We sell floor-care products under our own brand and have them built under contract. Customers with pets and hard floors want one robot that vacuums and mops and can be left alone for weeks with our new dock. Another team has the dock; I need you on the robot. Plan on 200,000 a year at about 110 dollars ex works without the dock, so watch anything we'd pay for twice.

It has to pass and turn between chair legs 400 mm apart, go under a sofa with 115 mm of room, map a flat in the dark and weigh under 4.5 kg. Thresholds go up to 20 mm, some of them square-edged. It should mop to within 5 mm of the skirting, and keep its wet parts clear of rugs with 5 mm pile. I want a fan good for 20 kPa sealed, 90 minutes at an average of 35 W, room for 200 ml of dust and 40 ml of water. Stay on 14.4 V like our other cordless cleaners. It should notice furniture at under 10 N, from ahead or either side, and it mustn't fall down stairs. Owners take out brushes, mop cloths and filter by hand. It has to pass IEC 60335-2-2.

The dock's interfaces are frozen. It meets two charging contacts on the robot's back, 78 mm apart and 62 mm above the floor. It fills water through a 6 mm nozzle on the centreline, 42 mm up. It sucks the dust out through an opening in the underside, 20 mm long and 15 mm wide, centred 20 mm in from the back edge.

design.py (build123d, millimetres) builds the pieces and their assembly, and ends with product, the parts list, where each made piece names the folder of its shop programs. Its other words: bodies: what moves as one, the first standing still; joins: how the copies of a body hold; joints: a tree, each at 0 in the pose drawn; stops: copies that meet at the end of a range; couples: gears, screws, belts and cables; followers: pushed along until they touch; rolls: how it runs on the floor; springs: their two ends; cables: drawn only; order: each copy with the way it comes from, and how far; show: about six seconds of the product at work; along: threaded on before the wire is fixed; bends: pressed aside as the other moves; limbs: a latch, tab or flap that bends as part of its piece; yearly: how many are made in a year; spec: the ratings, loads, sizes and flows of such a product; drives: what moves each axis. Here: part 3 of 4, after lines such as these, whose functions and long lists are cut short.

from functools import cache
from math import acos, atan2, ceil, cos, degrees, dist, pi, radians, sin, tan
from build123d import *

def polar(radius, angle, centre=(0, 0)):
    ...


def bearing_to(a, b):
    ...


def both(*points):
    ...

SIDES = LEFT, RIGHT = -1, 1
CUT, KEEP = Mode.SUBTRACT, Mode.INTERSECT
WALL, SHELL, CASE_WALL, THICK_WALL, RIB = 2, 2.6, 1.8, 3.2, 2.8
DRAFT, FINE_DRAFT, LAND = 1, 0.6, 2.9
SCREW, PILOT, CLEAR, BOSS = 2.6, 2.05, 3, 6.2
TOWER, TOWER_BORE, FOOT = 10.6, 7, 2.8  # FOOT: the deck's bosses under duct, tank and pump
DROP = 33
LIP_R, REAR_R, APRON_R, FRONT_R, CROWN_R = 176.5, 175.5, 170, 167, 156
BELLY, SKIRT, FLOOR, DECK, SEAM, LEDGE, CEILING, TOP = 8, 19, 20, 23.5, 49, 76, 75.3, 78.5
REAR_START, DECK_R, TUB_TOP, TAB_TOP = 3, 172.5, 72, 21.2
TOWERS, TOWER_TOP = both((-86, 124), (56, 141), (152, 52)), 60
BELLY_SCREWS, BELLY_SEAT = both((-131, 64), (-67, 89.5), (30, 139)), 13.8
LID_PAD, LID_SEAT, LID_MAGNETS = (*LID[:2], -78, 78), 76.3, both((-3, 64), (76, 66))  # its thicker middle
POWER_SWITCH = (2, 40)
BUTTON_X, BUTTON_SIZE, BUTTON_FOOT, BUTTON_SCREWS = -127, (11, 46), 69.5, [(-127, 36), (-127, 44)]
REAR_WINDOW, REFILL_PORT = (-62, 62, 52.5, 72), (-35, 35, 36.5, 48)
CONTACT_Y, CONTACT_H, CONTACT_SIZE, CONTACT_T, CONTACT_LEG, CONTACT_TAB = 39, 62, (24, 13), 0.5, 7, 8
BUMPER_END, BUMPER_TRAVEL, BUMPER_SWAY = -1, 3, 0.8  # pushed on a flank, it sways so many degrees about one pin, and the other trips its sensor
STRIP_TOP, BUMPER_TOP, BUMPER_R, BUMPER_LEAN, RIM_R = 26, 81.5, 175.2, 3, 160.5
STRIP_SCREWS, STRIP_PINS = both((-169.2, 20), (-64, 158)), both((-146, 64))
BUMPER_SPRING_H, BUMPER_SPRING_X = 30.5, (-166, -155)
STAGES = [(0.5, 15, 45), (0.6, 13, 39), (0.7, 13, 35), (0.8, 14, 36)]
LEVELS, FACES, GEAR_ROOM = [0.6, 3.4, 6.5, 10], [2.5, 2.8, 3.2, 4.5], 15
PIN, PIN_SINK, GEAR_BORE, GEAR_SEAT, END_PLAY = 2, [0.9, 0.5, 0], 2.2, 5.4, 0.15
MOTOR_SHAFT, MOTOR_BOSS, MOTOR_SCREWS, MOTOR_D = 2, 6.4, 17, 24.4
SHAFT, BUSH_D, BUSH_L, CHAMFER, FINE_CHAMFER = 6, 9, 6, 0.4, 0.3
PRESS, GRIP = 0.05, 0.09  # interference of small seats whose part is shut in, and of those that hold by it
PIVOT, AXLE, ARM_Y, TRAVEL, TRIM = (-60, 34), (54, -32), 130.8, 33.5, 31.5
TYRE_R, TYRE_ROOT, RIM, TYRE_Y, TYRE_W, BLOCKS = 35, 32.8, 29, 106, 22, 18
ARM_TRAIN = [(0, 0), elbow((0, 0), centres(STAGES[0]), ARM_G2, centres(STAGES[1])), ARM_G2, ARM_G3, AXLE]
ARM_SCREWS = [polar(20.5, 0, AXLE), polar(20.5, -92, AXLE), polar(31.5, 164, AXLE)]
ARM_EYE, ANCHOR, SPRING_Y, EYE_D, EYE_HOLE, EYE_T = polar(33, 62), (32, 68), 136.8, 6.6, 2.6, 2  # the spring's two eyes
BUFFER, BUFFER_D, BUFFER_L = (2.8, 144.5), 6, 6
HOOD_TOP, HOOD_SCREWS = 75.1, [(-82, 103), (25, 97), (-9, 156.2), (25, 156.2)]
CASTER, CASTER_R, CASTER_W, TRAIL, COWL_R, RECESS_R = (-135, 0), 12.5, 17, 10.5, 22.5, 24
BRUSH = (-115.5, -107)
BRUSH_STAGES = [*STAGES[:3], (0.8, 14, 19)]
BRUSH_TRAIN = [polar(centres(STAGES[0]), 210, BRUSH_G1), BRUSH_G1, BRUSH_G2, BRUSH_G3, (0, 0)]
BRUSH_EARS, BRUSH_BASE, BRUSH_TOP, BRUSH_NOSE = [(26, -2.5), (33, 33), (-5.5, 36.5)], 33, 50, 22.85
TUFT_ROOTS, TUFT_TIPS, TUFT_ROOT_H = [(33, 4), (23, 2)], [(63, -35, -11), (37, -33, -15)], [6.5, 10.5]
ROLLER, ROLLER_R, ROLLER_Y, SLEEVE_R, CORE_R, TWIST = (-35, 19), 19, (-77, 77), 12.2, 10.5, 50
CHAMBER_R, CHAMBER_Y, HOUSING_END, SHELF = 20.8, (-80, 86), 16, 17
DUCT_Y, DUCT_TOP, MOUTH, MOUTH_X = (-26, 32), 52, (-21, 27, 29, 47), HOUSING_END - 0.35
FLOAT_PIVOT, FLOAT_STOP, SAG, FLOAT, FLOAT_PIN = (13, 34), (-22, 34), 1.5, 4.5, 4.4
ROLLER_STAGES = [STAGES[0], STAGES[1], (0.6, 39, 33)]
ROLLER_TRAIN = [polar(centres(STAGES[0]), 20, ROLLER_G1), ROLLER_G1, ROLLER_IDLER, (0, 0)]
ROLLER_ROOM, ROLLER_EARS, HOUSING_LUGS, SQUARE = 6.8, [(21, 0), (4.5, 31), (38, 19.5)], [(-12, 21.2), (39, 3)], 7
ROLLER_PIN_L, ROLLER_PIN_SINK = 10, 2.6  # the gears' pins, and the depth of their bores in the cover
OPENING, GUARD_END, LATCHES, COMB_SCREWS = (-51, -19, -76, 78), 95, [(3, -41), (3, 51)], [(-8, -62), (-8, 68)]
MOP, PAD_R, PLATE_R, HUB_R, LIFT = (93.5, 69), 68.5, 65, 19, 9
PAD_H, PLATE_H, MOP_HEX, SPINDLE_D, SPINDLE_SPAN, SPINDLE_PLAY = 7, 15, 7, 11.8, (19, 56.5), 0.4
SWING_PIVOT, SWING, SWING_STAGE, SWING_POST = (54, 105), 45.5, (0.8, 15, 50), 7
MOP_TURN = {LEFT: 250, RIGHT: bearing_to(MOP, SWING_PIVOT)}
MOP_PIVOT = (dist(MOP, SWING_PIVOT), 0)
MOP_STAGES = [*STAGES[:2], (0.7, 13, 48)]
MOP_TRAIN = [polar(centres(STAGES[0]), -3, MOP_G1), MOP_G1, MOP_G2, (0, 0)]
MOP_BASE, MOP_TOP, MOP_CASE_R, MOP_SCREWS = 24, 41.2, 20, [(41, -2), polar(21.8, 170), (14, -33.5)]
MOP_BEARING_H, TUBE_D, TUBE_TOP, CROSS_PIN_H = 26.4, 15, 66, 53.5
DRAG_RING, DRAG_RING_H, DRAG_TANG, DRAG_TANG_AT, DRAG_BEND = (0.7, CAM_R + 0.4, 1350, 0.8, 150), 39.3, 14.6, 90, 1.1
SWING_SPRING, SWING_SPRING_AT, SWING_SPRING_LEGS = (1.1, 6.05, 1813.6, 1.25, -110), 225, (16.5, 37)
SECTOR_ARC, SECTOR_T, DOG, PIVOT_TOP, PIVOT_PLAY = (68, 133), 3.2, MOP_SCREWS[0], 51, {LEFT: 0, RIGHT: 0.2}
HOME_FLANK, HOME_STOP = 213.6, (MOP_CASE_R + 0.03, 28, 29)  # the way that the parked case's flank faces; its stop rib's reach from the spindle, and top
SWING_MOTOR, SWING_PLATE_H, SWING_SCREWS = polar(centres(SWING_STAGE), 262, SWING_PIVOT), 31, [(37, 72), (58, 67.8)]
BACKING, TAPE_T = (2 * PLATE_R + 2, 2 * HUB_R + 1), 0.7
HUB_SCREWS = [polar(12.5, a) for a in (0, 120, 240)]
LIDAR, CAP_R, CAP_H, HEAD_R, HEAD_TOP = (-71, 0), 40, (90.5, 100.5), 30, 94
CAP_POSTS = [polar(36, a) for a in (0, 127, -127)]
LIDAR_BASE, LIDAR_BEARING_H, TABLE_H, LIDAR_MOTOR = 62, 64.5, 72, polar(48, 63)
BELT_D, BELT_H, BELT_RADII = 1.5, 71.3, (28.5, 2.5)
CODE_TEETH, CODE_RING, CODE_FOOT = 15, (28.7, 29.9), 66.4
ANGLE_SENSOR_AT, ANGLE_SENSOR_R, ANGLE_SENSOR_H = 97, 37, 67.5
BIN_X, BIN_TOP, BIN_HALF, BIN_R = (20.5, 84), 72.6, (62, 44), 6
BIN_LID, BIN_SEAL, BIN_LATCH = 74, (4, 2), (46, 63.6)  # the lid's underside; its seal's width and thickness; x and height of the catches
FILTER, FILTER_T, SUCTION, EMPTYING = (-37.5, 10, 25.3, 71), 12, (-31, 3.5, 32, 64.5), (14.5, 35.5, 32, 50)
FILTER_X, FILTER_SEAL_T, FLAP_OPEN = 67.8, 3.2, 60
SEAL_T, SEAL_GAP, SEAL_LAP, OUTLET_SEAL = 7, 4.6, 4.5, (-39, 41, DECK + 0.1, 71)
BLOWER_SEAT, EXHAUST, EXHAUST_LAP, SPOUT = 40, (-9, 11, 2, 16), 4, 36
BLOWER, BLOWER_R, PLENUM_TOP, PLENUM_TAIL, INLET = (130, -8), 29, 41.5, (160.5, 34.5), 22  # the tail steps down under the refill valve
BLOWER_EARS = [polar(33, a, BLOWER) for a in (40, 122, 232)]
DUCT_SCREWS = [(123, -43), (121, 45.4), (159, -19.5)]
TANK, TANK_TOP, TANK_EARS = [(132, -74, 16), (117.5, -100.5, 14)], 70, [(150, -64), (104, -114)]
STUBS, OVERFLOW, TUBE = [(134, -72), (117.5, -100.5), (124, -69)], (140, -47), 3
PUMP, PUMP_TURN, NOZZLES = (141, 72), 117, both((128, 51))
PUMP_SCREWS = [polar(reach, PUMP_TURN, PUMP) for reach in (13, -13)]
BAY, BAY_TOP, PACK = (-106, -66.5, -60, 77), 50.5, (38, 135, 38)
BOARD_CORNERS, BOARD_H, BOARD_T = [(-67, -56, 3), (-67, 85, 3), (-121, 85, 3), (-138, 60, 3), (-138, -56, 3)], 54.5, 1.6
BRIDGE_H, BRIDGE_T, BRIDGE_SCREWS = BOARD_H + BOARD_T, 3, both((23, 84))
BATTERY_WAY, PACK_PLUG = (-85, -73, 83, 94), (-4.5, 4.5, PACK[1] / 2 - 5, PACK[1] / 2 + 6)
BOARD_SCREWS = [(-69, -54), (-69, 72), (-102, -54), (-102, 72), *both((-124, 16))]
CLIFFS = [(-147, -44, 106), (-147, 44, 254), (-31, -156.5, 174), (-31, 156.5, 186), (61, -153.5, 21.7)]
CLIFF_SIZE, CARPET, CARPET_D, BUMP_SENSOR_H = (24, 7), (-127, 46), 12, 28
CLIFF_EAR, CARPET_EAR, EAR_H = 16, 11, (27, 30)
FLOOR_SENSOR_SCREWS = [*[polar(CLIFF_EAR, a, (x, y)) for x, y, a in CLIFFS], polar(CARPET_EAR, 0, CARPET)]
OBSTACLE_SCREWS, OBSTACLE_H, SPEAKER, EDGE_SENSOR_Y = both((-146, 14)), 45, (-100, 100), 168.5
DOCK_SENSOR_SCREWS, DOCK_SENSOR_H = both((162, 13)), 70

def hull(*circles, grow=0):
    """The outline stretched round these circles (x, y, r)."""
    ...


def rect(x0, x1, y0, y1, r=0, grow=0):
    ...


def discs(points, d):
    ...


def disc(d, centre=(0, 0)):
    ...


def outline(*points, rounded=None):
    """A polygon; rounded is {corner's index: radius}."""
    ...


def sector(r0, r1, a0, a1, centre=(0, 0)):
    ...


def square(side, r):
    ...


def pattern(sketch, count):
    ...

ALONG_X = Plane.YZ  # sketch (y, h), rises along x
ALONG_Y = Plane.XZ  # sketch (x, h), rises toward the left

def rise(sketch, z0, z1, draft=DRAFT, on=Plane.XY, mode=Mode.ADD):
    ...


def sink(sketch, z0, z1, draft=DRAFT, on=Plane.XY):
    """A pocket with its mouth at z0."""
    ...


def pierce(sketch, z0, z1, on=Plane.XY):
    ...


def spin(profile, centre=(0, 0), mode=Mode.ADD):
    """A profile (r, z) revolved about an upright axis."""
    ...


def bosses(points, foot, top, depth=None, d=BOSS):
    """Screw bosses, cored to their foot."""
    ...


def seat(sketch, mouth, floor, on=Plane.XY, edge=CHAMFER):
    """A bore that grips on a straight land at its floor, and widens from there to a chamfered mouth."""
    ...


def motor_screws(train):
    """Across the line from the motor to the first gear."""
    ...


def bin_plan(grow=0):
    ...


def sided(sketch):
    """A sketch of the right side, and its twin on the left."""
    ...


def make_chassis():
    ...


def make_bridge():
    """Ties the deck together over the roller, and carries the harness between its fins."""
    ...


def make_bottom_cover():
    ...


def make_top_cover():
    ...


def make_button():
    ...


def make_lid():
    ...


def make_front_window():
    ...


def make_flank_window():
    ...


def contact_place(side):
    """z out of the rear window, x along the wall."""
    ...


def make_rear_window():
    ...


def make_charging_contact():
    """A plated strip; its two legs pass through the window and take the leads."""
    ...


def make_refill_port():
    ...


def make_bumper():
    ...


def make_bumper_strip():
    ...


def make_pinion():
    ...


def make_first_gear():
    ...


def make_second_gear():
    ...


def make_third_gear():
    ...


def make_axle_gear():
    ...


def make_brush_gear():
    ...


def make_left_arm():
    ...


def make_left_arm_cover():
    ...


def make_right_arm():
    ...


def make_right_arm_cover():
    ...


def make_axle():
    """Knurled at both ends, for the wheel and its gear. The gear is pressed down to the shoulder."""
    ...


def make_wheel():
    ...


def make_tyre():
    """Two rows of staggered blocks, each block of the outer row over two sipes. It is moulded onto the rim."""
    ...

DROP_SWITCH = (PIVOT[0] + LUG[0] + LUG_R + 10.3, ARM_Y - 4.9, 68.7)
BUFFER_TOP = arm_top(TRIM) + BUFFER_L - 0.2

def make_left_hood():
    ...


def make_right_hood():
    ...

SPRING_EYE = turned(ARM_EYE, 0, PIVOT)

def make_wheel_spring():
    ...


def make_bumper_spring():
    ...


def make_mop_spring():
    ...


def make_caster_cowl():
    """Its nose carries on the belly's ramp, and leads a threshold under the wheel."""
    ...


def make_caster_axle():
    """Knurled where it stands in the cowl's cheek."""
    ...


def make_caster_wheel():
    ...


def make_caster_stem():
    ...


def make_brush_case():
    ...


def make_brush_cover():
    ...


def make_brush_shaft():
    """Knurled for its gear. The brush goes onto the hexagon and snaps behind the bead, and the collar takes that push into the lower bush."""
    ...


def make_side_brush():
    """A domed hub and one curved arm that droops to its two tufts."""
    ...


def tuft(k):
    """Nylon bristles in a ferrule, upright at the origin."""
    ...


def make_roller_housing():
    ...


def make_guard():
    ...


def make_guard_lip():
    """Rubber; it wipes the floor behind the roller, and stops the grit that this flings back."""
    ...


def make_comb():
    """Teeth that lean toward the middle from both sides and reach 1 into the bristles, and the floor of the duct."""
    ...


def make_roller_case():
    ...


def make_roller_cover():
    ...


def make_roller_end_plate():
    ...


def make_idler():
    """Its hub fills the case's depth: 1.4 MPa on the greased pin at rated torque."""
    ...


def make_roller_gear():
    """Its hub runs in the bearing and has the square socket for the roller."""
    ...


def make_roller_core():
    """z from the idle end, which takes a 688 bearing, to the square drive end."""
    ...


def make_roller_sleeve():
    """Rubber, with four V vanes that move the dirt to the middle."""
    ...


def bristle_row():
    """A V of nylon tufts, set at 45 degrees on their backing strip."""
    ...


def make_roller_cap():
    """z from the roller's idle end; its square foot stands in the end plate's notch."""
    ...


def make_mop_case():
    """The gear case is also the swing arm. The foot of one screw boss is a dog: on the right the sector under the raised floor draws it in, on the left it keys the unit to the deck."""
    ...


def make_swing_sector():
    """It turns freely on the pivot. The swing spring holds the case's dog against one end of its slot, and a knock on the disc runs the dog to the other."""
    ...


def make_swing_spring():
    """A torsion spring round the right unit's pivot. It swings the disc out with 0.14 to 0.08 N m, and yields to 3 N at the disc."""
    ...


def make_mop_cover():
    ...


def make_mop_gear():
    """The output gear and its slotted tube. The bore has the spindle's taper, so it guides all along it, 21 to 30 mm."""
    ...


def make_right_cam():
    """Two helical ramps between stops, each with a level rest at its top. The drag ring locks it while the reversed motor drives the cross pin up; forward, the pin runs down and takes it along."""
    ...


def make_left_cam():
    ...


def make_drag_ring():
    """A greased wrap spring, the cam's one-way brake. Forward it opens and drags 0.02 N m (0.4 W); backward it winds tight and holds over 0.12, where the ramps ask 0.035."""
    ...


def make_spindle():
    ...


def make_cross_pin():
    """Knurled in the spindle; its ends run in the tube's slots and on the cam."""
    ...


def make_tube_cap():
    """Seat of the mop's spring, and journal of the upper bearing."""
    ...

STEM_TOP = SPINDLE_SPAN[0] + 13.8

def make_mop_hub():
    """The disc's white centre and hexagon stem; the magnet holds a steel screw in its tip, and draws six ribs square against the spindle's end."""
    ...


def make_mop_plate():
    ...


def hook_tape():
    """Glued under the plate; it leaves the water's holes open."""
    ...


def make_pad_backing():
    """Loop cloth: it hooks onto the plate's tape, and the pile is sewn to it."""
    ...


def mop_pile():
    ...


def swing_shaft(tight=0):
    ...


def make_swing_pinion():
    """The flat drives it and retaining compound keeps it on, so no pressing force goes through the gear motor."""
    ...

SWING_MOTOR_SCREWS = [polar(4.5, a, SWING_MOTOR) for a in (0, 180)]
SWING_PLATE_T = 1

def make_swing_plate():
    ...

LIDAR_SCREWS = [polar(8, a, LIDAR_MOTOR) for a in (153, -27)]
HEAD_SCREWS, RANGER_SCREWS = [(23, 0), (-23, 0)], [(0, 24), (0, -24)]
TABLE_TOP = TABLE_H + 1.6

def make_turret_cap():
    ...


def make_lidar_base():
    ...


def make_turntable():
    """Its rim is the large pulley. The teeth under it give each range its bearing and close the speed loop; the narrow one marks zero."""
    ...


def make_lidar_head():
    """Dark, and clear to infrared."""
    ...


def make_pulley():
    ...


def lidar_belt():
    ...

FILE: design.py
# ---------------------------------------------------------------- dust, air and water
def make_bin():
    (x0, x1), (latch, catch) = BIN_X, BIN_LATCH
    with BuildPart() as p:
        rise(bin_plan(), BIN_TOP, DECK, FINE_DRAFT)
        chamfer(p.edges().group_by(Axis.Z)[0], 1.3)  # leads it in between the foam seals
        rise(rect(latch - 4, latch + 4, -BIN_HALF[0] - 0.9, BIN_HALF[0] + 0.9), BIN_TOP, catch, FINE_DRAFT)
        rise(rect(*FLAP_GUARD), x1 - 0.7, x1 + 0.7, 20, ALONG_X)  # keeps the foam off the flap's free edge
        sink(bin_plan(-CASE_WALL), BIN_TOP, DECK + CASE_WALL, FINE_DRAFT)
        rails = [rect(FILTER_X - 2.3, x1 - 1.2, y, y + way * 2.3) + rect(FILTER_X - 2.3, FILTER_X, y - way * 3, y) for y, way in ((FILTER[0], -1), (FILTER[1], 1))]
        rise(Sketch() + rails, DECK + CASE_WALL, BIN_TOP - 12, FINE_DRAFT)  # the filter's rails
        pierce(rect(*MOUTH, 3), x0 - 1, x0 + 3, ALONG_X)
        pierce(rect(*SUCTION, 3) + rect(*EMPTYING, 2), x1 - 3, x1 + 1, ALONG_X)
    return p.part


def make_bin_lid():
    (latch, catch), half, top = BIN_LATCH, BIN_HALF[0], BIN_LID + CASE_WALL
    with BuildPart() as p:
        rise(bin_plan() + rect(latch - 7.5, latch + 7.5, -half - 1.8, half + 1.8), BIN_LID, top, 0)
        # two loops spring over the bin's catches, and are lifted off them to open it
        for side in SIDES:
            with BuildPart(mode=Mode.PRIVATE) as loop:
                rise(outline(*[(side * (half + u), h) for u, h in ((0.1, BIN_LID), (0.25, catch - 1.4), (1, catch - 3), (1.6, catch - 3), (1.8, BIN_LID))]), latch - 9, latch + 9, 0, ALONG_X)
                rise(rect(latch - 7.5, latch + 7.5, -70, 70), BIN_LID, catch - 3, FINE_DRAFT, mode=KEEP)
            add(loop.part)
            sink(rect(latch - 4.3, latch + 4.3, side * (half - 0.1), side * (half + 4)), top, catch - 0.05, FINE_DRAFT)
        # a grip between two finger wells
        wells = rect(30, 42, -22, 22, 4), rect(48, 60, -22, 22, 4)
        for well in wells:
            rise(offset(well, 1.6, mode=Mode.PRIVATE), BIN_LID, BIN_LID - 7.6, 3)
            sink(well, top, BIN_LID - 6, 3)
    return p.part


def make_bin_seal():
    """Squeezed by 30 % on the bin's rim."""
    with BuildPart() as p:
        rise(bin_plan() - bin_plan(-BIN_SEAL[0]), 0, BIN_SEAL[1], 0)
    return p.part


FILTER_FACE = (FILTER[0] + 0.2, FILTER[1] - 0.2, FILTER[2] + 0.2, FILTER[3] - 0.2)


def make_filter_seal():
    """Squeezed by 25 to 40 % between the filter and the bin's drafted wall."""
    with BuildPart() as p:
        rise(rect(*FILTER_FACE, 1.5) - rect(*SUCTION, 3), 0, FILTER_SEAL_T, 0)
    return p.part


def seal_windows(inlet):
    """Outline and windows of the foam seals at the bin's inlet and outlet."""
    return (rect(*MOUTH, 3, SEAL_LAP), [rect(*MOUTH, 3)]) if inlet else (rect(*OUTLET_SEAL, 3), [rect(*SUCTION, 3), rect(*FLAP_WAY, 1.5)])


def foam_seal(inlet):
    edge, windows = seal_windows(inlet)
    with BuildPart() as p:
        rise(edge - windows, 0, SEAL_T, 0)
    return p.part


def make_inlet_seal():
    return foam_seal(True)


def make_outlet_seal():
    return foam_seal(False)


FLAP = (EMPTYING[0] - 1.5, EMPTYING[1] + 1.5, EMPTYING[2] - 1, EMPTYING[3] + 6)
FLAP_GUARD, FLAP_WAY = (*FLAP[:2], FLAP[2] - 2.8, FLAP[2] - 0.1), (FLAP[0] - 0.5, FLAP[1] + 0.5, FLAP[2] - 2.8, FLAP[3] + 0.5)
FLAP_PANEL, FLAP_PANEL_PLAY = 2.5, 0.5


def make_flap():
    """Bonded along its top; the blower draws it shut and the dock's suction opens it. Its thick panel stands in the port, and keeps it from being sucked through."""
    with BuildPart() as p:
        rise(rect(*FLAP, 1.5), 0, 1, 0)
        rise(rect(*EMPTYING, 2, -FLAP_PANEL_PLAY), 0, -FLAP_PANEL, 5)
    return p.part


INLET_FLAP, INLET_FLAP_T = (MOUTH[0] - 1.5, MOUTH[1] + 1.5, MOUTH[2] - 1.5, MOUTH[3] + 7), 0.5


def make_inlet_flap():
    """Bonded along its top inside the bin's mouth: 50 Pa lift it, and it falls shut on the dirt when the blower stops."""
    with BuildPart() as p:
        rise(rect(*INLET_FLAP, 1.5), 0, INLET_FLAP_T, 0)
    return p.part


DUCT_FACE, BLOWER_H, RAISED = BIN_X[1] + SEAL_GAP, PLENUM_TOP + 2, DECK + FOOT
PLENUM = [(DUCT_FACE + 4, -36, 4), (116, -34, 6), (158, 0, 13), (146, 30, 11), (DUCT_FACE + 4, 37, 4)]
DUCT_WAYS = [[(93, -35.5), (117, -35.5), (140.3, -20), (140.3, -1), (132.5, 6.5), (93, 6.5)], [(93, 12), (135, 12), (145.5, 1.5), (146, -8), (164, -8), (167.5, 2), (153, 33), (147, 37.5), (93, 37.5)]]


def make_air_duct():
    """Two ways, closed below by the deck: from the filter to the blower's eye, and, as wide as the bin's port all along, from a hood in which the flap swings to the emptying port."""
    x0, y0, y1, top, hood_top, (tail, tail_top) = DUCT_FACE, -40, 41, 72, FLAP[3] + 3, PLENUM_TAIL
    riser, hood = (lambda grow: rect(x0, x0 + 11, y0, y1, 4, grow)), (lambda grow: rect(x0, x0 + 18, 8.4, y1, 4, grow))
    tall = lambda grow: hull(*PLENUM, grow=grow) & rect(0, tail + grow, -50, 50)
    divider = outline((x0, 8.4), (133.5, 8.4), (141.8, 0), (142.6, -30), (144.4, -30), (143.6, 0.8), (134.3, 10.2), (x0, 10.2))
    with BuildPart() as p:
        for plan, roof in ((riser(0), top), (hood(0), hood_top), (tall(0), PLENUM_TOP), (hull(*PLENUM), tail_top)):
            rise(plan, RAISED, roof, FINE_DRAFT)
        rise(Sketch() + [hull((*q, 3.6), (*polar(5, bearing_to(q, BLOWER), q), 3.6)) for q in DUCT_SCREWS], RAISED, RAISED + WALL, 0)
        for plan, roof in ((riser(-WALL), top), (hood(-WALL), hood_top), (tall(-WALL), PLENUM_TOP), (hull(*PLENUM, grow=-WALL), tail_top)):
            sink(plan - divider, RAISED, roof - WALL, FINE_DRAFT)
        bosses(BLOWER_EARS, PLENUM_TOP, BLOWER_H + 6)
        pierce(disc(INLET, BLOWER) + discs(DUCT_SCREWS, CLEAR), RAISED, PLENUM_TOP)
        pierce(rect(*SUCTION, 3) + rect(*FLAP_WAY, 1.5), x0 - 1, x0 + 3, ALONG_X)
    return p.part


def make_duct_seal():
    """Squeezed by 30 % between deck and duct."""
    with BuildPart() as p:
        rise(hull(*PLENUM) - [outline(*way, rounded=dict.fromkeys(range(len(way)), 1.5)) for way in DUCT_WAYS], 0, FOOT / 0.7, 0)
    return p.part


def make_blower_seat():
    """Squeezed by 20 % under the blower."""
    with BuildPart() as p:
        rise(disc(BLOWER_SEAT) - disc(INLET), 0, (BLOWER_H - PLENUM_TOP) / 0.8, 0)
    return p.part


def make_exhaust_foam():
    """An open collar on the blower's outlet, which takes the whistle out of the jet."""
    with BuildPart() as p:
        rise(rect(*EXHAUST, 1, EXHAUST_LAP) - rect(*EXHAUST, 1), 0, 8, 0)
    return p.part


def tank_plan(grow=0):
    return hull(*TANK, grow=grow)


def make_tank():
    """55 ml. Its stubs take the refill tube, the pump's tube and the vent that is also the overflow; the pump's goes on as a pipe to the floor."""
    foot = RAISED + WALL
    with BuildPart() as p:
        rise(tank_plan(), foot, TANK_TOP, FINE_DRAFT)
        sink(tank_plan(-1.6), foot, TANK_TOP - 1.6, FINE_DRAFT)
        rise(discs(STUBS[::2], TUBE + 3.4), TANK_TOP - 1.6, TANK_TOP - 4, 0)
        rise(disc(TUBE + 4.4, STUBS[1]), TANK_TOP - 1.6, foot + 1.5, FINE_DRAFT)
        sink(disc(TUBE + 1.2, STUBS[1]), foot + 1.5, TANK_TOP - 4, FINE_DRAFT)
        seat(discs(STUBS, TUBE), TANK_TOP, TANK_TOP - 4)
    return p.part


def make_tank_floor():
    with BuildPart() as p:
        rise(tank_plan() + [hull((*q, 3.6), (*centre[:2], 3.6)) for q, centre in zip(TANK_EARS, TANK)], RAISED, RAISED + WALL, 0)
        rise(tank_plan(-1.65) - tank_plan(-3), RAISED + WALL, RAISED + WALL + 2, 0)
        pierce(discs(TANK_EARS, CLEAR), RAISED, RAISED + WALL)
    return p.part


# ---------------------------------------------------------------- main board
def make_main_board():
    with BuildPart() as p:
        rise(hull(*BOARD_CORNERS), 0, BOARD_T, 0)
        pierce(discs(BOARD_SCREWS, CLEAR), 0, BOARD_T)
    return p.part


# ---------------------------------------------------------------- bought parts
def screw(d, length, head, height, point):
    with BuildPart() as p:
        spin(outline((0, -length), (point[0] / 2, -length), (d / 2, point[1] - length), (d / 2, 0), (head / 2, 0), (head / 2, 0.55 * height), (0.33 * head, height), (0, height)))
        pierce(rect(-0.28 * head, 0.28 * head, -0.3, 0.3) + rect(-0.3, 0.3, -0.28 * head, 0.28 * head), height, 0.5 * height)
    return p.part


def tapping(length):
    return screw(SCREW, length, 4.9, 2.16, (0.5, 2.08))


def pan_head(d, length):
    return screw(d, length, *{1.6: (3.2, 1.3), 2: (4, 1.6), 3: (5.6, 2.4)}[d], (0.76 * d, 0.12 * d))


def ring(outside, bore, length):
    with BuildPart() as p:
        rise(disc(outside) - disc(bore) if bore else disc(outside), 0, length, 0)
    return p.part


def dowel(d, length):
    with BuildPart() as p:
        rise(disc(d), 0, length, 0)
        chamfer(p.edges().filter_by(GeomType.CIRCLE), 0.1 * d)
    return p.part


BEARINGS = {6805: (25, 37, 7), 6802: (15, 24, 5), 6801: (12, 21, 5), 688: (8, 16, 5), 683: (3, 7, 3)}


def races(number):
    bore, outside, width = BEARINGS[number]
    between = bore + 0.32 * (outside - bore)
    return ring(between, bore, width), ring(outside, between + 0.04 * (outside - bore), width)


# Can motors: diameter, length, spacing and size of the tapped holes, shaft's reach, and what is on the tail
MOTORS = {"Wheel": (MOTOR_D, 30.8, MOTOR_SCREWS, 3, 5, "encoder"), "Mop": (MOTOR_D, 30.8, MOTOR_SCREWS, 3, 5, "side tags"), "Brush": (MOTOR_D, 18.4, MOTOR_SCREWS, 3, 5, "tags"),
          "Roller": (27.7, 47, MOTOR_SCREWS, 3, 5, "tags"), "Lidar": (MOTOR_D, 12.3, 16, 2, 11.5, "tags")}


def can_motor(d, length, spacing, thread, reach, tail):
    """The can and its shaft, which leaves along z. The shaft's tail lies open, and rests on an anvil while the pinion is pressed on."""
    with BuildPart() as can:
        rise(disc(d), 0, -length, 0)
        chamfer(can.edges().filter_by(GeomType.CIRCLE), 0.5)
        rise(disc(MOTOR_BOSS), 0, 1.5, 0)
        if tail == "side tags":
            rise(sided(rect(d / 2 - 1, d / 2 + 1.6, 1.2, 3.2)), 2.8 - length, 2.2 - length, 0)
        else:
            rise(sided(rect(-1.2, 1.2, d / 2 - 4, d / 2 - 3.4)), -length, -length - 1.3, 0)
        if tail == "encoder":
            rise(disc(d - 2), -length - 1.3, -length - 3, 0)
            rise(disc(13), -length - 3, -length - 6, 0)
        pierce(disc(MOTOR_SHAFT + 0.04), 2, -length - 6)
        pierce(discs([(spacing / 2, 0), (-spacing / 2, 0)], thread), 0, -4)
    with BuildPart() as shaft:
        rise(disc(MOTOR_SHAFT), -length, reach, 0)
        chamfer(shaft.edges().sort_by(Axis.Z)[-1], 0.2)
    return can.part, shaft.part


def gear_motor():
    """N20 size, with an encoder on its tail."""
    with BuildPart() as case:
        rise(rect(-6, 6, -5, 5), 0, -9, 0)
        rise(disc(12) & rect(-6, 6, -5, 5), -9, -24, 0)
        rise(rect(-6, 6, -5, 5), -25.5, -27, 0)
        rise(disc(8), -24, -30, 0)
        rise(disc(4), 0, 0.7, 0)
        pierce(disc(3.04), 1, -6)
        pierce(discs([(4.5, 0), (-4.5, 0)], 1.6), 0, -3)
    with BuildPart() as shaft:
        rise(disc(3), -5.95, 2, 0)
        rise(swing_shaft(), 2, 8, 0)
    return case.part, shaft.part


def blower():
    x0, x1, low, high = EXHAUST
    with BuildPart() as case:
        rise(disc(2 * BLOWER_R) + rect(x0 - WALL, x1 + WALL, 0, SPOUT), 0, high + WALL, 0)
        rise(disc(46), high + WALL, 23, 0)
        rise(disc(34), 23, 30, 0)
        ears = [(q[0] - BLOWER[0], q[1] - BLOWER[1]) for q in BLOWER_EARS]
        rise(Sketch() + [hull((*q, 3.6), (0, 0, 3.6)) for q in ears], 6, 8, 0)
        pierce(disc(2 * BLOWER_R - 4) + rect(x0, x1, 0, SPOUT + 1), low, high)
        pierce(disc(INLET - 2) + discs(ears, CLEAR), 0, 9)
        pierce(disc(4.04), high, 28)
    with BuildPart() as impeller:
        rise(disc(44), high - 2.5, high - 1, 0)
        rise(pattern(sector(13.5, 14.5, -70, 0, (3, 14)) & disc(44), 9), high - 2.5, 4, 0)
        rise(disc(4), high - 2.5, 27.95, 0)
    return case.part, impeller.part

def unit(*blocks, holes=(), d=CLEAR):
    """A sensor, switch or pump: its outside as (sketch, from, to), with its screw holes."""
    with BuildPart() as p:
        for sketch, z0, z1 in blocks:
            rise(sketch, z0, z1, 0)
        if holes:
            pierce(discs(holes, d), -100, 100)
    return p.part


def microswitch():
    """Its case, and its lever pressed in, with 0.4 of overtravel left."""
    return (unit((rect(-9.3, -3.5, -6.4, 6.4), 0, 2.7), (rect(-9.3, -3.5, -6.4, 6.4) - rect(-10, -5.6, -1.05, 1.05), 2.7, 4.8), (rect(-9.3, -3.5, -6.4, 6.4), 4.8, 6.5), (rect(-4, 3.2, -3.2, 3.2), 0, 1.6), holes=[(0, 0)]),
            unit((rect(-10.3, -9.7, -5.5, 5.5), 2, 5.5), (rect(-9.8, -6.1, -1, 1), 2.75, 4.75)))


def bump_sensor():
    return unit((rect(-14, -4.5, -5, 5) - rect(-15, -8, -2, 2), -3, 6), (rect(-5, 3.2, -3.2, 3.2), 0, 1.6), holes=[(0, 0)])


def cliff_sensor():
    half, side = (size / 2 for size in CLIFF_SIZE)
    return unit((rect(-half, half, -side, side, 1), SKIRT + 0.3, DECK), (rect(-half - 1.5, half + 0.5, -side, side, 1), DECK, EAR_H[1]), (rect(0, CLIFF_EAR + 3, -3, 3, 2.9), *EAR_H), holes=[(CLIFF_EAR, 0)])


def carpet_sensor():
    return unit((disc(CARPET_D), BELLY + 1, DECK), (disc(CARPET_D + 3), DECK, EAR_H[1]), (rect(0, CARPET_EAR + 3, -3, 3, 2.9), *EAR_H), holes=[(CARPET_EAR, 0)])


def dock_sensor():
    """Two receivers with a blind between them, behind the rear window: they lead the robot backward onto the dock's beam."""
    x, y = DOCK_SENSOR_SCREWS[1]
    with BuildPart() as p:
        add(unit((rect(x - 2, x + 5, -9, 9, 1), DOCK_SENSOR_H - 13, DOCK_SENSOR_H), (rect(x - 3.2, x + 3.2, -y - 3.2, y + 3.2, 2), DOCK_SENSOR_H - WALL, DOCK_SENSOR_H), holes=DOCK_SENSOR_SCREWS))
        rise(discs([(side * 4.5, CONTACT_H) for side in SIDES], 5) + rect(-0.5, 0.5, CONTACT_H - 4, CONTACT_H + 4), x + 5, x + 7.5, 0, ALONG_X)
    return p.part


def obstacle_sensor():
    with BuildPart() as p:
        add(unit((rect(-162, -151, -28, 28, 1), OBSTACLE_H, OBSTACLE_H + 21), (rect(-152, -142.5, -18, 18, 1), OBSTACLE_H, OBSTACLE_H + WALL), holes=OBSTACLE_SCREWS))
        rise(discs([(y, OBSTACLE_H + 10.5) for y in (-20, 0, 20)], 9), -162, -163, 0, ALONG_X)
    return p.part


def wall_sensor():
    x, y = HOOD_SCREWS[2]
    foot = PIVOT[1] + WALL
    return unit((rect(-48, -16, y - 3.5, y + 3.5, 1), 46, 60), (rect(-18, -14, y - 3.5, y + 3.5), foot, 50), (rect(-18, x + 3.5, y - 3.5, y + 3.5), foot, foot + WALL), holes=[(x, y)])


def edge_sensor():
    """On the side brush's side; it looks out through the gap behind the bumper."""
    (x, y), foot = flipped(HOOD_SCREWS)[2], PIVOT[1] + WALL
    return unit((rect(BUMPER_END - 0.4, REAR_START - 0.4, -EDGE_SENSOR_Y, y + 3.5), foot, foot + 11), (rect(-4.5, 4, y - 5, y + 3.5), foot, foot + 11), (rect(x - 3.5, 0, y - 3.5, y + 3.5), foot, foot + WALL), holes=[(x, y)])


def ranger():
    with BuildPart() as p:
        add(unit((rect(-11, 11, -19, 19, 2), TABLE_TOP, 90), (rect(-3.2, 3.2, -27.2, 27.2, 2), TABLE_TOP, TABLE_TOP + 1.6), holes=RANGER_SCREWS))
        rise(discs([(y, 84.5) for y in (-11, 11)], 9), 11, 18, 0, ALONG_X)
    return p.part


def angle_sensor():
    """Its origin is its screw; the code teeth pass through its slot."""
    inner, outer = (r - ANGLE_SENSOR_R for r in CODE_RING)
    foot, fork = LIDAR_BASE + WALL - ANGLE_SENSOR_H, rect(inner - 1.7, -3.3, -2, 2)
    return unit((fork, foot, CODE_FOOT - 0.5 - ANGLE_SENSOR_H), (fork - rect(inner - 0.5, outer + 0.4, -3, 3), foot, 1.2), (rect(-5, 3, -3, 3, 1), 0, 1.6), holes=[(0, 0)])


def pump():
    return unit((rect(-16.5, 16.5, -3.5, 3.5, 3), 0, WALL), (disc(17), 0, 26), (disc(19), 26, 36), (discs([(-5, 0), (0, 4), (5, 0)], 3), 36, 39), holes=[(13, 0), (-13, 0)])


def refill_valve():
    """Along z out of the port, with an elbow behind it."""
    with BuildPart() as p:
        add(unit((disc(6), 0, 6.5), (disc(9), -4.5, 0)))
        rise(disc(TUBE, (0, -2.3)), 0, -8, 0, ALONG_X)
    return p.part


def tube_elbow():
    with BuildPart() as p:
        add(unit((disc(TUBE + GRIP), -4, 0), (disc(5), 0, 4.6)))
        rise(disc(TUBE, (0, 2.4)), 0, 7, 0, ALONG_X)
    return p.part


def pleated_filter():
    y0, y1, h0, h1 = FILTER
    with BuildPart() as p:
        rise(rect(0, FILTER_T, y0 + 0.05, y1 - 0.05), h0, h1, 0)
        pierce(Sketch() + [outline((x, y - 1.8), (x, y + 1.8), (abs(x - 9), y)) for k in range(10) for x, y in ((0, y0 + 5 + 4 * k), (FILTER_T, y0 + 7 + 4 * k))], h0 + 3, h1 - 3)
    return p.part


def battery():
    length, width, height = PACK
    with BuildPart() as p:
        rise(rect(-length / 2, length / 2, 0, height, 8), -width / 2, width / 2, 0, ALONG_Y)
        pierce(rect(*PACK_PLUG), 2.04, 7.96)
    return p.part


# ---------------------------------------------------------------- places
HELD_UP = Pos(Z=DROP)
DOWN = Rot(X=180)


def at(point, height=0, frame=HELD_UP, turn=0):
    return frame * Pos(*point, height) * Rot(Z=turn)


def flipped(points):
    return [(x, -y) for x, y in points]


def handed(side, points):
    return points if side == LEFT else flipped(points)


def sideways(side, x, y, h, frame=HELD_UP):
    """A frame whose z points out of that side."""
    return frame * Pos(x, side * y, h) * Rot(X=-side * 90)


def mesh_phase(centre, phase, count, other, other_count):
    """How a gear at other must be turned to mesh with the one at centre."""
    line = bearing_to(centre, other)
    return line + 180 - (180 - (line - phase) * count) / other_count


class Drive:
    """A motor and its train of spur gears, in a frame on the inside of the motor's wall."""

    def __init__(self, frame, train, stages, levels=LEVELS, sinks=PIN_SINK):
        phases = [0]
        for k in reversed(range(len(stages))):
            phases.insert(0, mesh_phase(train[k + 1], phases[0], stages[k][2], train[k], stages[k][1]))
        self.frame, self.stages = frame, stages
        self.motor = at(train[0], -CASE_WALL, frame, bearing_to(train[0], train[1]) + 90)
        self.pinion = at(train[0], levels[0] - 0.3, frame, phases[0])
        self.gears = [at(point, level, frame, phase) for point, level, phase in zip(train[1:], levels, phases[1:])]
        self.pins = [at(point, -sunk, frame) for point, sunk in zip(train[1:-1], sinks)]
        self.screws = [at(point, 0, frame) for point in motor_screws(train)]


ARMS = {side: sideways(side, PIVOT[0], ARM_Y, PIVOT[1]) for side in SIDES}
AXLES = {side: at(handed(side, [AXLE])[0], 0, ARMS[side]) for side in SIDES}
UNITS = {side: at((MOP[0], side * MOP[1]), turn=MOP_TURN[side]) for side in SIDES}
BRUSH_UNIT, TURRET, SWIVEL = at(BRUSH), at(LIDAR), at(CASTER)
HEAD = HELD_UP * Pos(FLOAT_PIVOT[0], 0, FLOAT_PIVOT[1]) * Rot(Y=-SAG) * Pos(-FLOAT_PIVOT[0], 0, -FLOAT_PIVOT[1])
ROLLER_LEFT, ROLLER_RIGHT = sideways(LEFT, ROLLER[0], CASE_WALL - CHAMBER_Y[0], ROLLER[1], HEAD), sideways(RIGHT, ROLLER[0], CASE_WALL + CHAMBER_Y[1], ROLLER[1], HEAD)
ROLLER_END = sideways(LEFT, ROLLER[0], -ROLLER_Y[1], ROLLER[1], HEAD)
CASTER_AXLE = sideways(LEFT, CASTER[0] + TRAIL, 0, CASTER_R)
WHEEL_DRIVES = [Drive(ARMS[side], handed(side, ARM_TRAIN), STAGES) for side in SIDES]
BRUSH_DRIVE = Drive(BRUSH_UNIT * Pos(Z=BRUSH_TOP) * DOWN, flipped(BRUSH_TRAIN), BRUSH_STAGES)
MOP_DRIVES = [Drive(UNITS[side] * Pos(Z=MOP_TOP) * DOWN, flipped(MOP_TRAIN), MOP_STAGES) for side in SIDES]
MOP_DRIVES[0].motor *= Rot(Z=180)  # its tags toward the harness
ROLLER_DRIVE = Drive(ROLLER_LEFT, ROLLER_TRAIN, ROLLER_STAGES, [LEVELS[0], LEVELS[1], 0], [PIN_SINK[0]] * 2)
LONG_DRIVES = [*WHEEL_DRIVES, BRUSH_DRIVE]
DRIVES = [*LONG_DRIVES, *MOP_DRIVES, ROLLER_DRIVE]
SWING_PHASE = mesh_phase(SWING_PIVOT, MOP_TURN[RIGHT], SWING_STAGE[2], SWING_MOTOR, SWING_STAGE[1])
SWING_FACE = SWING_PLATE_H + SWING_PLATE_T
LIDAR_DRIVE = at(LIDAR_MOTOR, LIDAR_BASE, TURRET, 153)
ANGLE_SENSOR = at(polar(ANGLE_SENSOR_R, ANGLE_SENSOR_AT), ANGLE_SENSOR_H, TURRET, ANGLE_SENSOR_AT)
FAN = at(BLOWER, BLOWER_H)
DROP_SWITCHES = [at((DROP_SWITCH[0], side * DROP_SWITCH[1]), DROP_SWITCH[2]) * DOWN for side in SIDES]
HOME_SWITCH = at(SWING_SCREWS[1], SWING_FACE, turn=HOME_FLANK)
PACK_FOOT = at((sum(BAY[:2]) / 2, sum(BAY[2:]) / 2), BAY_TOP - WALL - PACK[2] - 0.1)
START = at((BUTTON_X, 0), BOARD_H + BOARD_T)
SWITCH_FOOT = at((POWER_SWITCH[0], POWER_SWITCH[1] + 12), LID_SEAT - 7)
LIFT_SENSORS = [at(MOP_SCREWS[1], MOP_TOP + CASE_WALL, UNITS[side], 170) for side in SIDES]
TANG_TURN = degrees(atan2(DRAG_BEND, DRAG_TANG - 1))
DRAG_RINGS = [at((0, 0), DRAG_RING_H + DRAG_RING[3] * DRAG_RING[2] / 360, UNITS[LEFT], DRAG_TANG_AT - TANG_TURN) * DOWN, at((0, 0), DRAG_RING_H, UNITS[RIGHT], DRAG_TANG_AT + TANG_TURN)]  # turned over on the left, it locks the other way
SWING_COIL = at(MOP_PIVOT, MOP_TOP + CASE_WALL + SWING_SPRING[0] / 2 + 0.02, UNITS[RIGHT], SWING_SPRING_AT)
ELBOWS = [at(stub, TANK_TOP, turn=a) for stub, a in zip(STUBS, (75, 25, 80))]
PUMP_FOOT = at(PUMP, RAISED, turn=PUMP_TURN)
PORT = HELD_UP * Pos(REAR_R - 9.1, 0, sum(REFILL_PORT[2:]) / 2) * Location(ALONG_X)


def on_wall(x, foot, lean=FINE_DRAFT, frame=HELD_UP):
    """A frame on an upright, drafted wall that faces along x, with y and height as its x and y."""
    return frame * Pos(x, 0, foot) * Rot(Y=lean) * Pos(Z=-foot) * Location(ALONG_X)


INLET_WALL, OUTLET_WALL = on_wall(BIN_X[0] + CASE_WALL, BIN_TOP, -FINE_DRAFT), on_wall(BIN_X[1], BIN_TOP)


def between(a, b):
    return HELD_UP * Location(Plane(a, z_dir=Vector(b) - Vector(a)))


def wheel_spring_ends(side):
    a, b = Vector(SPRING_EYE[0], side * SPRING_Y, SPRING_EYE[1]), Vector(ANCHOR[0], side * SPRING_Y, ANCHOR[1])
    inset = (b - a).normalized() * EYE_HOLE / 2
    return a + inset, b - inset


def screws_at(points, height, frame=HELD_UP, down=False):
    return [at(point, height, frame) * (DOWN if down else Location()) for point in points]


def hood_screws(side):
    return [at((x, side * y), PIVOT[1] + WALL) for k, (x, y) in enumerate(HOOD_SCREWS) if k != 2]


NAMES = {LEFT: "left", RIGHT: "right"}
MOP_FACE = MOP_TOP + CASE_WALL
# Screws by size, then by what they fasten. Those in the motors' faces go in with thread lock.
SCREWS = {
    "Short screw": {
        "board": screws_at(BOARD_SCREWS[2:], BOARD_H + BOARD_T), "button": screws_at(BUTTON_SCREWS, BUTTON_FOOT, down=True), "power switch": [SWITCH_FOOT * Pos(Z=-1.8) * DOWN],
        "bump sensors": screws_at(BELLY_SCREWS[:2], BUMP_SENSOR_H + 1.6), "comb": screws_at(COMB_SCREWS, SHELF - 1.8, HEAD, True), "ranger": screws_at(RANGER_SCREWS, TABLE_TOP + 1.6, TURRET),
        "dock sensor": screws_at(DOCK_SENSOR_SCREWS, DOCK_SENSOR_H - WALL, down=True), "angle sensor": [ANGLE_SENSOR * Pos(Z=1.6)],
        **{f"{NAMES[side]} drop switch": [place * Pos(Z=1.6)] for side, place in zip(SIDES, DROP_SWITCHES)},
        **{f"{NAMES[side]} plate": screws_at(HUB_SCREWS, PLATE_H + WALL - 0.3, UNITS[side]) for side in SIDES},
        **{f"{NAMES[side]} keeper": screws_at([(0, 0)], STEM_TOP, UNITS[side]) for side in SIDES}},
    "Screw": {
        **{f"{NAMES[side]} arm cover": screws_at(handed(side, ARM_SCREWS), GEAR_ROOM + WALL - 1, ARMS[side]) for side in SIDES},
        **{f"{NAMES[side]} hood": hood_screws(side) for side in SIDES},
        **{f"{NAMES[side]} mop cover": [at(q, MOP_FACE + (k == 1), UNITS[side]) for k, q in enumerate(MOP_SCREWS)] for side in SIDES},
        "mop pivots": [at(MOP_PIVOT, PIVOT_TOP + PIVOT_PLAY[side] + 0.8, UNITS[side]) for side in SIDES],
        "swing plate": [at(SWING_SCREWS[0], SWING_FACE), HOME_SWITCH * Pos(Z=1.6)],
        "brush cover": screws_at(BRUSH_EARS, BRUSH_TOP + CASE_WALL, BRUSH_UNIT), "brush drive": screws_at(BRUSH_EARS, BRUSH_BASE - WALL, BRUSH_UNIT, True),
        "roller case": screws_at(HOUSING_LUGS, 0, ROLLER_LEFT), "end plate": screws_at(flipped(HOUSING_LUGS), 0, ROLLER_RIGHT), "roller cover": screws_at(ROLLER_EARS, ROLLER_ROOM + WALL, ROLLER_LEFT),
        "blower": screws_at(BLOWER_EARS, BLOWER_H + 8), "obstacle sensor": screws_at(OBSTACLE_SCREWS, OBSTACLE_H + WALL), "lidar head": screws_at(HEAD_SCREWS, TABLE_H, TURRET, True),
        "duct": screws_at(DUCT_SCREWS, RAISED + WALL), "tank": screws_at(TANK_EARS, RAISED + WALL), "pump": screws_at(PUMP_SCREWS, RAISED + WALL),
        "floor sensors": screws_at(FLOOR_SENSOR_SCREWS, EAR_H[1]),
        "top cover": screws_at(TOWERS, TOWER_TOP - WALL, down=True), "bottom cover": screws_at(BELLY_SCREWS, BELLY_SEAT, down=True), "strip": screws_at(STRIP_SCREWS, STRIP_TOP - WALL, down=True)},
    "Long screw": {"wall sensors": screws_at(both(HOOD_SCREWS[2]), PIVOT[1] + 2 * WALL), "bridge": screws_at(BOARD_SCREWS[:2] + BRIDGE_SCREWS, BRIDGE_H + BRIDGE_T)},
    "Turret screw": {"turret": screws_at(CAP_POSTS, CEILING - WALL, TURRET, True)},
    "Motor screw": {f"motor {k + 1}": drive.screws for k, drive in enumerate(DRIVES)},
    "Lidar motor screw": {"lidar motor": screws_at(LIDAR_SCREWS, LIDAR_BASE + WALL, TURRET)},
    "Swing motor screw": {"swing motor": screws_at(SWING_MOTOR_SCREWS, SWING_PLATE_H, down=True)},
}


def driven(size, shape):
    return [place * shape for places in SCREWS[size].values() for place in places]


def screws(*uses):
    """The names of the screws that fasten these things."""
    return [f"{size}-{k + 1}" for size, groups in SCREWS.items() for k, use in enumerate(use for use, places in groups.items() for _ in places) if use in uses]


def placed(shape, *places):
    return [place * shape for place in places]


if __name__ == "__main__":
    motors = {name: can_motor(*sizes) for name, sizes in MOTORS.items()}
    bearings = {number: races(number) for number in BEARINGS}
    swing_motor, fan, switch, mops, axles = gear_motor(), blower(), microswitch(), UNITS.values(), AXLES.values()
    wheels = [axle * Pos(Z=TYRE_Y - ARM_Y) for axle in axles]
    bushes = [*[axle * Pos(Z=z) for axle in axles for z in (-11.8, LEVELS[3] - END_PLAY - BUSH_L)], *[BRUSH_UNIT * Pos(Z=z) for z in (BRUSH_NOSE, BRUSH_TOP - GEAR_ROOM - BUSH_L + 0.35)]]
    assembly = Compound(children=[
        HELD_UP * make_chassis(),  # Chassis-1
        HELD_UP * make_bridge(),  # Bridge-1
        HELD_UP * make_bottom_cover(),  # Bottom cover-1
        HELD_UP * make_top_cover(),  # Top cover-1
        HELD_UP * make_lid(),  # Lid-1
        HELD_UP * make_button(),  # Button-1
        *placed(ring(6, 0, 2), *screws_at(LID_MAGNETS, LID_SEAT - 2)),  # Cover magnet
        *placed(ring(6, 0, 1), *screws_at(LID_MAGNETS, LID_SEAT)),  # Lid magnet
        HELD_UP * make_rear_window(),  # Rear window-1
        *placed(make_charging_contact(), *[HELD_UP * contact_place(side) for side in SIDES]),  # Charging contact
        HELD_UP * make_refill_port(),  # Refill port-1
        PORT * refill_valve(),  # Refill valve-1
        HELD_UP * make_bumper(),  # Bumper-1
        HELD_UP * make_bumper_strip(),  # Bumper strip-1
        HELD_UP * make_front_window(),  # Front window-1
        HELD_UP * make_flank_window(),  # Flank window-1
        *placed(make_bumper_spring(), *[between(*[(x, y, BUMPER_SPRING_H) for x in BUMPER_SPRING_X]) for _, y in STRIP_SCREWS[:2]]),  # Bumper spring
        ARMS[LEFT] * make_left_arm(),  # Left arm-1
        ARMS[RIGHT] * make_right_arm(),  # Right arm-1
        ARMS[LEFT] * make_left_arm_cover(),  # Left arm cover-1
        ARMS[RIGHT] * make_right_arm_cover(),  # Right arm cover-1
        HELD_UP * make_left_hood(),  # Left hood-1
        HELD_UP * make_right_hood(),  # Right hood-1
        *placed(make_wheel(), *wheels),  # Wheel
        *placed(make_tyre(), *wheels),  # Tyre
        *placed(make_axle(), *axles),  # Axle
        *placed(make_axle_gear(), *[drive.gears[3] for drive in WHEEL_DRIVES]),  # Axle gear
        *placed(make_wheel_spring(), *[between(*wheel_spring_ends(side)) for side in SIDES]),  # Wheel spring
        *placed(ring(BUFFER_D, 0, BUFFER_L), *screws_at(both(BUFFER), BUFFER_TOP - BUFFER_L)),  # Wheel buffer
        *placed(motors["Wheel"][0], *[drive.motor for drive in WHEEL_DRIVES]),  # Wheel motor
        *placed(motors["Wheel"][1], *[drive.motor for drive in WHEEL_DRIVES]),  # Wheel rotor
        *placed(make_pinion(), *[drive.pinion for drive in DRIVES]),  # Pinion
        *placed(make_first_gear(), *[drive.gears[0] for drive in DRIVES]),  # First gear
        *placed(make_second_gear(), *[drive.gears[1] for drive in DRIVES[:5]]),  # Second gear
        *placed(make_third_gear(), *[drive.gears[2] for drive in LONG_DRIVES]),  # Third gear
        *placed(dowel(PIN, 16), *[pin for drive in DRIVES[:5] for pin in drive.pins]),  # Gear pin
        *placed(dowel(PIN, ROLLER_PIN_L), *ROLLER_DRIVE.pins),  # Short gear pin
        *placed(ring(BUSH_D, SHAFT + 0.04, BUSH_L), *bushes),  # Bush
        SWIVEL * make_caster_cowl(),  # Caster cowl-1
        SWIVEL * make_caster_stem(),  # Caster stem-1
        CASTER_AXLE * make_caster_wheel(),  # Caster wheel-1
        CASTER_AXLE * make_caster_axle(),  # Caster axle-1
        BRUSH_UNIT * make_brush_case(),  # Brush case-1
        BRUSH_UNIT * make_brush_cover(),  # Brush cover-1
        BRUSH_DRIVE.motor * motors["Brush"][0],  # Brush motor-1
        BRUSH_DRIVE.motor * motors["Brush"][1],  # Brush rotor-1
        BRUSH_DRIVE.gears[3] * make_brush_gear(),  # Brush gear-1
        BRUSH_UNIT * make_brush_shaft(),  # Brush shaft-1
        BRUSH_UNIT * make_side_brush(),  # Side brush-1
        at(TUFT_ROOTS[0], TUFT_ROOT_H[0], BRUSH_UNIT) * tuft(0),  # Long tuft-1
        at(TUFT_ROOTS[1], TUFT_ROOT_H[1], BRUSH_UNIT) * tuft(1),  # Short tuft-1
        HEAD * make_roller_housing(),  # Roller housing-1
        HEAD * make_guard(),  # Guard-1
        on_wall(OPENING[1], 0, 0, HEAD) * make_guard_lip(),  # Guard lip-1
        HEAD * make_comb(),  # Comb-1
        ROLLER_LEFT * make_roller_case(),  # Roller case-1
        ROLLER_LEFT * make_roller_cover(),  # Roller cover-1
        ROLLER_RIGHT * make_roller_end_plate(),  # Roller end plate-1
        ROLLER_DRIVE.motor * motors["Roller"][0],  # Roller motor-1
        ROLLER_DRIVE.motor * motors["Roller"][1],  # Roller rotor-1
        ROLLER_DRIVE.gears[1] * make_idler(),  # Idler-1
        ROLLER_DRIVE.gears[2] * make_roller_gear(),  # Roller gear-1
        ROLLER_LEFT * Pos(Z=-2) * bearings[6801][0],  # Drive bearing inner-1
        ROLLER_LEFT * Pos(Z=-2) * bearings[6801][1],  # Drive bearing outer-1
        ROLLER_END * make_roller_core(),  # Roller core-1
        ROLLER_END * make_roller_sleeve(),  # Roller sleeve-1
        *placed(bristle_row(), *[ROLLER_END * Rot(Z=a - TWIST / 2) for a in (112, 292)]),  # Bristle row
        ROLLER_END * bearings[688][0],  # Idle bearing inner-1
        ROLLER_END * bearings[688][1],  # Idle bearing outer-1
        ROLLER_END * make_roller_cap(),  # Roller cap-1
        *placed(make_mop_case(), *mops),  # Mop case
        *placed(make_mop_cover(), *mops),  # Mop cover
        *placed(motors["Mop"][0], *[drive.motor for drive in MOP_DRIVES]),  # Mop motor
        *placed(motors["Mop"][1], *[drive.motor for drive in MOP_DRIVES]),  # Mop rotor
        *placed(make_mop_gear(), *mops),  # Mop gear
        *placed(bearings[6802][0], *[mop * Pos(Z=MOP_BEARING_H) for mop in mops]),  # Mop bearing inner
        *placed(bearings[6802][1], *[mop * Pos(Z=MOP_BEARING_H) for mop in mops]),  # Mop bearing outer
        *placed(bearings[683][0], *[mop * Pos(Z=TUBE_TOP + 2.5) for mop in mops]),  # Top bearing inner
        *placed(bearings[683][1], *[mop * Pos(Z=TUBE_TOP + 2.5) for mop in mops]),  # Top bearing outer
        UNITS[LEFT] * make_left_cam(),  # Left cam-1
        UNITS[RIGHT] * make_right_cam(),  # Right cam-1
        *placed(make_drag_ring(), *DRAG_RINGS),  # Drag ring
        *placed(make_spindle(), *mops),  # Spindle
        *placed(make_cross_pin(), *[mop * Pos(Z=CROSS_PIN_H) * Rot(Y=90) for mop in mops]),  # Cross pin
        *placed(ring(6, 0, 3), *[mop * Pos(Z=SPINDLE_SPAN[0] + 16) for mop in mops]),  # Mop magnet
        *placed(make_mop_spring(), *[mop * Pos(Z=SPINDLE_SPAN[1]) for mop in mops]),  # Mop spring
        *placed(make_tube_cap(), *mops),  # Tube cap
        *placed(make_mop_hub(), *mops),  # Mop hub
        *placed(make_mop_plate(), *mops),  # Mop plate
        *placed(hook_tape(), *[mop * Pos(Z=PLATE_H - TAPE_T) for mop in mops]),  # Hook tape
        *placed(make_pad_backing(), *[mop * Pos(Z=PLATE_H - 1.5) for mop in mops]),  # Pad backing
        *placed(mop_pile(), *mops),  # Mop pile
        *placed(unit((rect(-6.4, 3.2, -3.2, 3.2), 0, 1), (rect(-6.4, -3.4, -3.2, 3.2), 0, 8), holes=[(0, 0)]), *LIFT_SENSORS),  # Lift sensor
        *placed(ring(12, 3.2, 0.8), *[at(MOP_PIVOT, PIVOT_TOP + PIVOT_PLAY[side], UNITS[side]) for side in SIDES]),  # Pivot washer
        UNITS[RIGHT] * make_swing_sector(),  # Swing sector-1
        SWING_COIL * make_swing_spring(),  # Swing spring-1
        HELD_UP * Pos(Z=SWING_PLATE_H) * make_swing_plate(),  # Swing plate-1
        at(SWING_MOTOR, SWING_FACE) * DOWN * swing_motor[0],  # Swing motor-1
        at(SWING_MOTOR, SWING_FACE, turn=SWING_PHASE) * DOWN * swing_motor[1],  # Swing shaft-1
        at(SWING_MOTOR, MOP_BASE, turn=SWING_PHASE) * make_swing_pinion(),  # Swing pinion-1
        TURRET * make_turret_cap(),  # Turret cap-1
        TURRET * make_lidar_base(),  # Lidar base-1
        TURRET * make_turntable(),  # Turntable-1
        TURRET * make_lidar_head(),  # Lidar head-1
        TURRET * ranger(),  # Ranger-1
        ANGLE_SENSOR * angle_sensor(),  # Angle sensor-1
        TURRET * Pos(Z=LIDAR_BEARING_H) * bearings[6805][0],  # Lidar bearing inner-1
        TURRET * Pos(Z=LIDAR_BEARING_H) * bearings[6805][1],  # Lidar bearing outer-1
        *placed(ring(17, 6, 3.6), TURRET * Pos(Z=LIDAR_BASE + WALL), TURRET * Pos(Z=TABLE_H - 3.6)),  # Lidar coil
        LIDAR_DRIVE * motors["Lidar"][0],  # Lidar motor-1
        LIDAR_DRIVE * motors["Lidar"][1],  # Lidar rotor-1
        at(LIDAR_MOTOR, BELT_H, TURRET) * make_pulley(),  # Pulley-1
        TURRET * Pos(Z=BELT_H) * lidar_belt(),  # Lidar belt-1
        HELD_UP * make_bin(),  # Bin-1
        HELD_UP * make_bin_lid(),  # Bin lid-1
        HELD_UP * Pos(Z=BIN_LID - BIN_SEAL[1]) * make_bin_seal(),  # Bin seal-1
        HELD_UP * Pos(FILTER_X, 0) * pleated_filter(),  # Filter-1
        HELD_UP * Pos(FILTER_X + FILTER_T, 0) * Location(ALONG_X) * make_filter_seal(),  # Filter seal-1
        OUTLET_WALL * make_flap(),  # Flap-1
        INLET_WALL * make_inlet_flap(),  # Inlet flap-1
        on_wall(MOUTH_X, BELLY + 4, -FINE_DRAFT, HEAD) * make_inlet_seal(),  # Inlet seal-1
        on_wall(DUCT_FACE, RAISED) * Pos(Z=-SEAL_T) * make_outlet_seal(),  # Outlet seal-1
        HELD_UP * Pos(Z=DECK) * make_duct_seal(),  # Duct seal-1
        HELD_UP * make_air_duct(),  # Air duct-1
        at(BLOWER, PLENUM_TOP) * make_blower_seat(),  # Blower seat-1
        FAN * fan[0],  # Blower-1
        FAN * fan[1],  # Impeller-1

        FAN * Pos(0, SPOUT + 8) * Location(ALONG_Y) * make_exhaust_foam(),  # Exhaust foam-1
        HELD_UP * make_tank(),  # Tank-1
        HELD_UP * make_tank_floor(),  # Tank floor-1
        *placed(tube_elbow(), *ELBOWS),  # Elbow
        PUMP_FOOT * pump(),  # Pump-1
        HELD_UP * Pos(Z=BOARD_H) * make_main_board(),  # Main board-1
        START * unit((square(6, 0), 0, 1), (square(6, 0) - disc(3.6), 1, 3.5)),  # Start switch-1
        START * unit((disc(3.5), 1.5, 5)),  # Start plunger-1
        SWITCH_FOOT * unit((rect(-3, 3, -19, -5), -1.8, 5), (rect(-1.8, 1.8, -16, -12), 5, 6.8), (rect(-3, 3, -6, 3), -1.8, 0), holes=[(0, 0)]),  # Power switch-1
        PACK_FOOT * battery(),  # Battery-1
        PACK_FOOT * unit((rect(*PACK_PLUG, grow=0.04), 2, 8)),  # Battery plug-1
        *placed(switch[0], *DROP_SWITCHES, HOME_SWITCH),  # Microswitch
        *placed(switch[1], *DROP_SWITCHES, HOME_SWITCH),  # Switch lever
        *placed(bump_sensor(), *screws_at(BELLY_SCREWS[:2], BUMP_SENSOR_H)),  # Bump sensor
        *placed(cliff_sensor(), *[at((x, y), turn=a) for x, y, a in CLIFFS]),  # Cliff sensor
        at(CARPET) * carpet_sensor(),  # Carpet sensor-1
        HELD_UP * dock_sensor(),  # Dock sensor-1
        HELD_UP * obstacle_sensor(),  # Obstacle sensor-1
        HELD_UP * wall_sensor(),  # Wall sensor-1
        HELD_UP * edge_sensor(),  # Edge sensor-1
        at(SPEAKER, DECK + 2) * unit((disc(28), 0, 2.5), (disc(16), 2.5, 6)),  # Speaker-1
        *driven("Short screw", tapping(7)),  # Short screw
        *driven("Screw", tapping(8)),  # Screw
        *driven("Long screw", tapping(10)),  # Long screw
        *driven("Turret screw", tapping(12)),  # Turret screw
        *driven("Motor screw", pan_head(3, 5)),  # Motor screw
        *driven("Lidar motor screw", pan_head(2, 4)),  # Lidar motor screw
        *driven("Swing motor screw", pan_head(1.6, 3)),  # Swing motor screw
    ])


# ---------------------------------------------------------------- product
def made(material, finish, *names, **more):
    return {name: {"folder": name.lower().replace(" ", "_"), "material": material, "finish": finish, **more} for name in names}


def bought(name, what, finish, grams, material="ABS", **more):
    return {name: {"bought": what, "finish": finish, "material": material, "grams": grams, **more}}


def tapped(spacing, d, depth):
    return [{"male": False, "d": d, "pitch": {1.6: 0.35, 2: 0.4, 3: 0.5}[d], "from": [x, 0, 0], "to": [x, 0, -depth]} for x in (spacing / 2, -spacing / 2)]


def motor(name, what, grams):
    return bought(f"{name} motor", what, "zinc steel", grams - 1, "steel DC01", threads=tapped(*MOTORS[name][2:4], 4)) | bought(f"{name} rotor", what, "steel", round(0.025 * (MOTORS[name][1] + MOTORS[name][4]), 1), "steel C45")


def copies(name, *numbers):
    return [f"{name}-{k}" for k in numbers]


def ones(*names, k=1):
    return [f"{name}-{k}" for name in names]


def rings(name, k=1):
    return ones(f"{name} bearing inner", f"{name} bearing outer", k=k)


def spot(frame, *point):
    return list((frame * Pos(*point)).position)


def along(frame):
    return [round(v, 6) for v in Plane(frame).z_dir]


def hinge(name, on, frame, **more):
    return {"name": name, "type": "hinge", "on": on, "moves": name, "at": spot(frame, 0, 0, 0), "axis": along(frame), **more}


def put(names, way=None, travel=90):
    return {"put": [names] if isinstance(names, str) else names} | ({"from": list(way), "travel": travel} if way else {})


def group(name, *steps):
    return {"group": name, "steps": list(steps)}


ABOVE, BELOW, AHEAD, BEHIND = (0, 0, 1), (0, 0, -1), (-1, 0, 0), (1, 0, 0)
WHITE, BLACK, BLUE, DARK, NATURAL = "#dcdcdc plastic", "#1f1f21 plastic", "#2766cf plastic", "#0d0d10 plastic", "#e9e4d4 plastic"
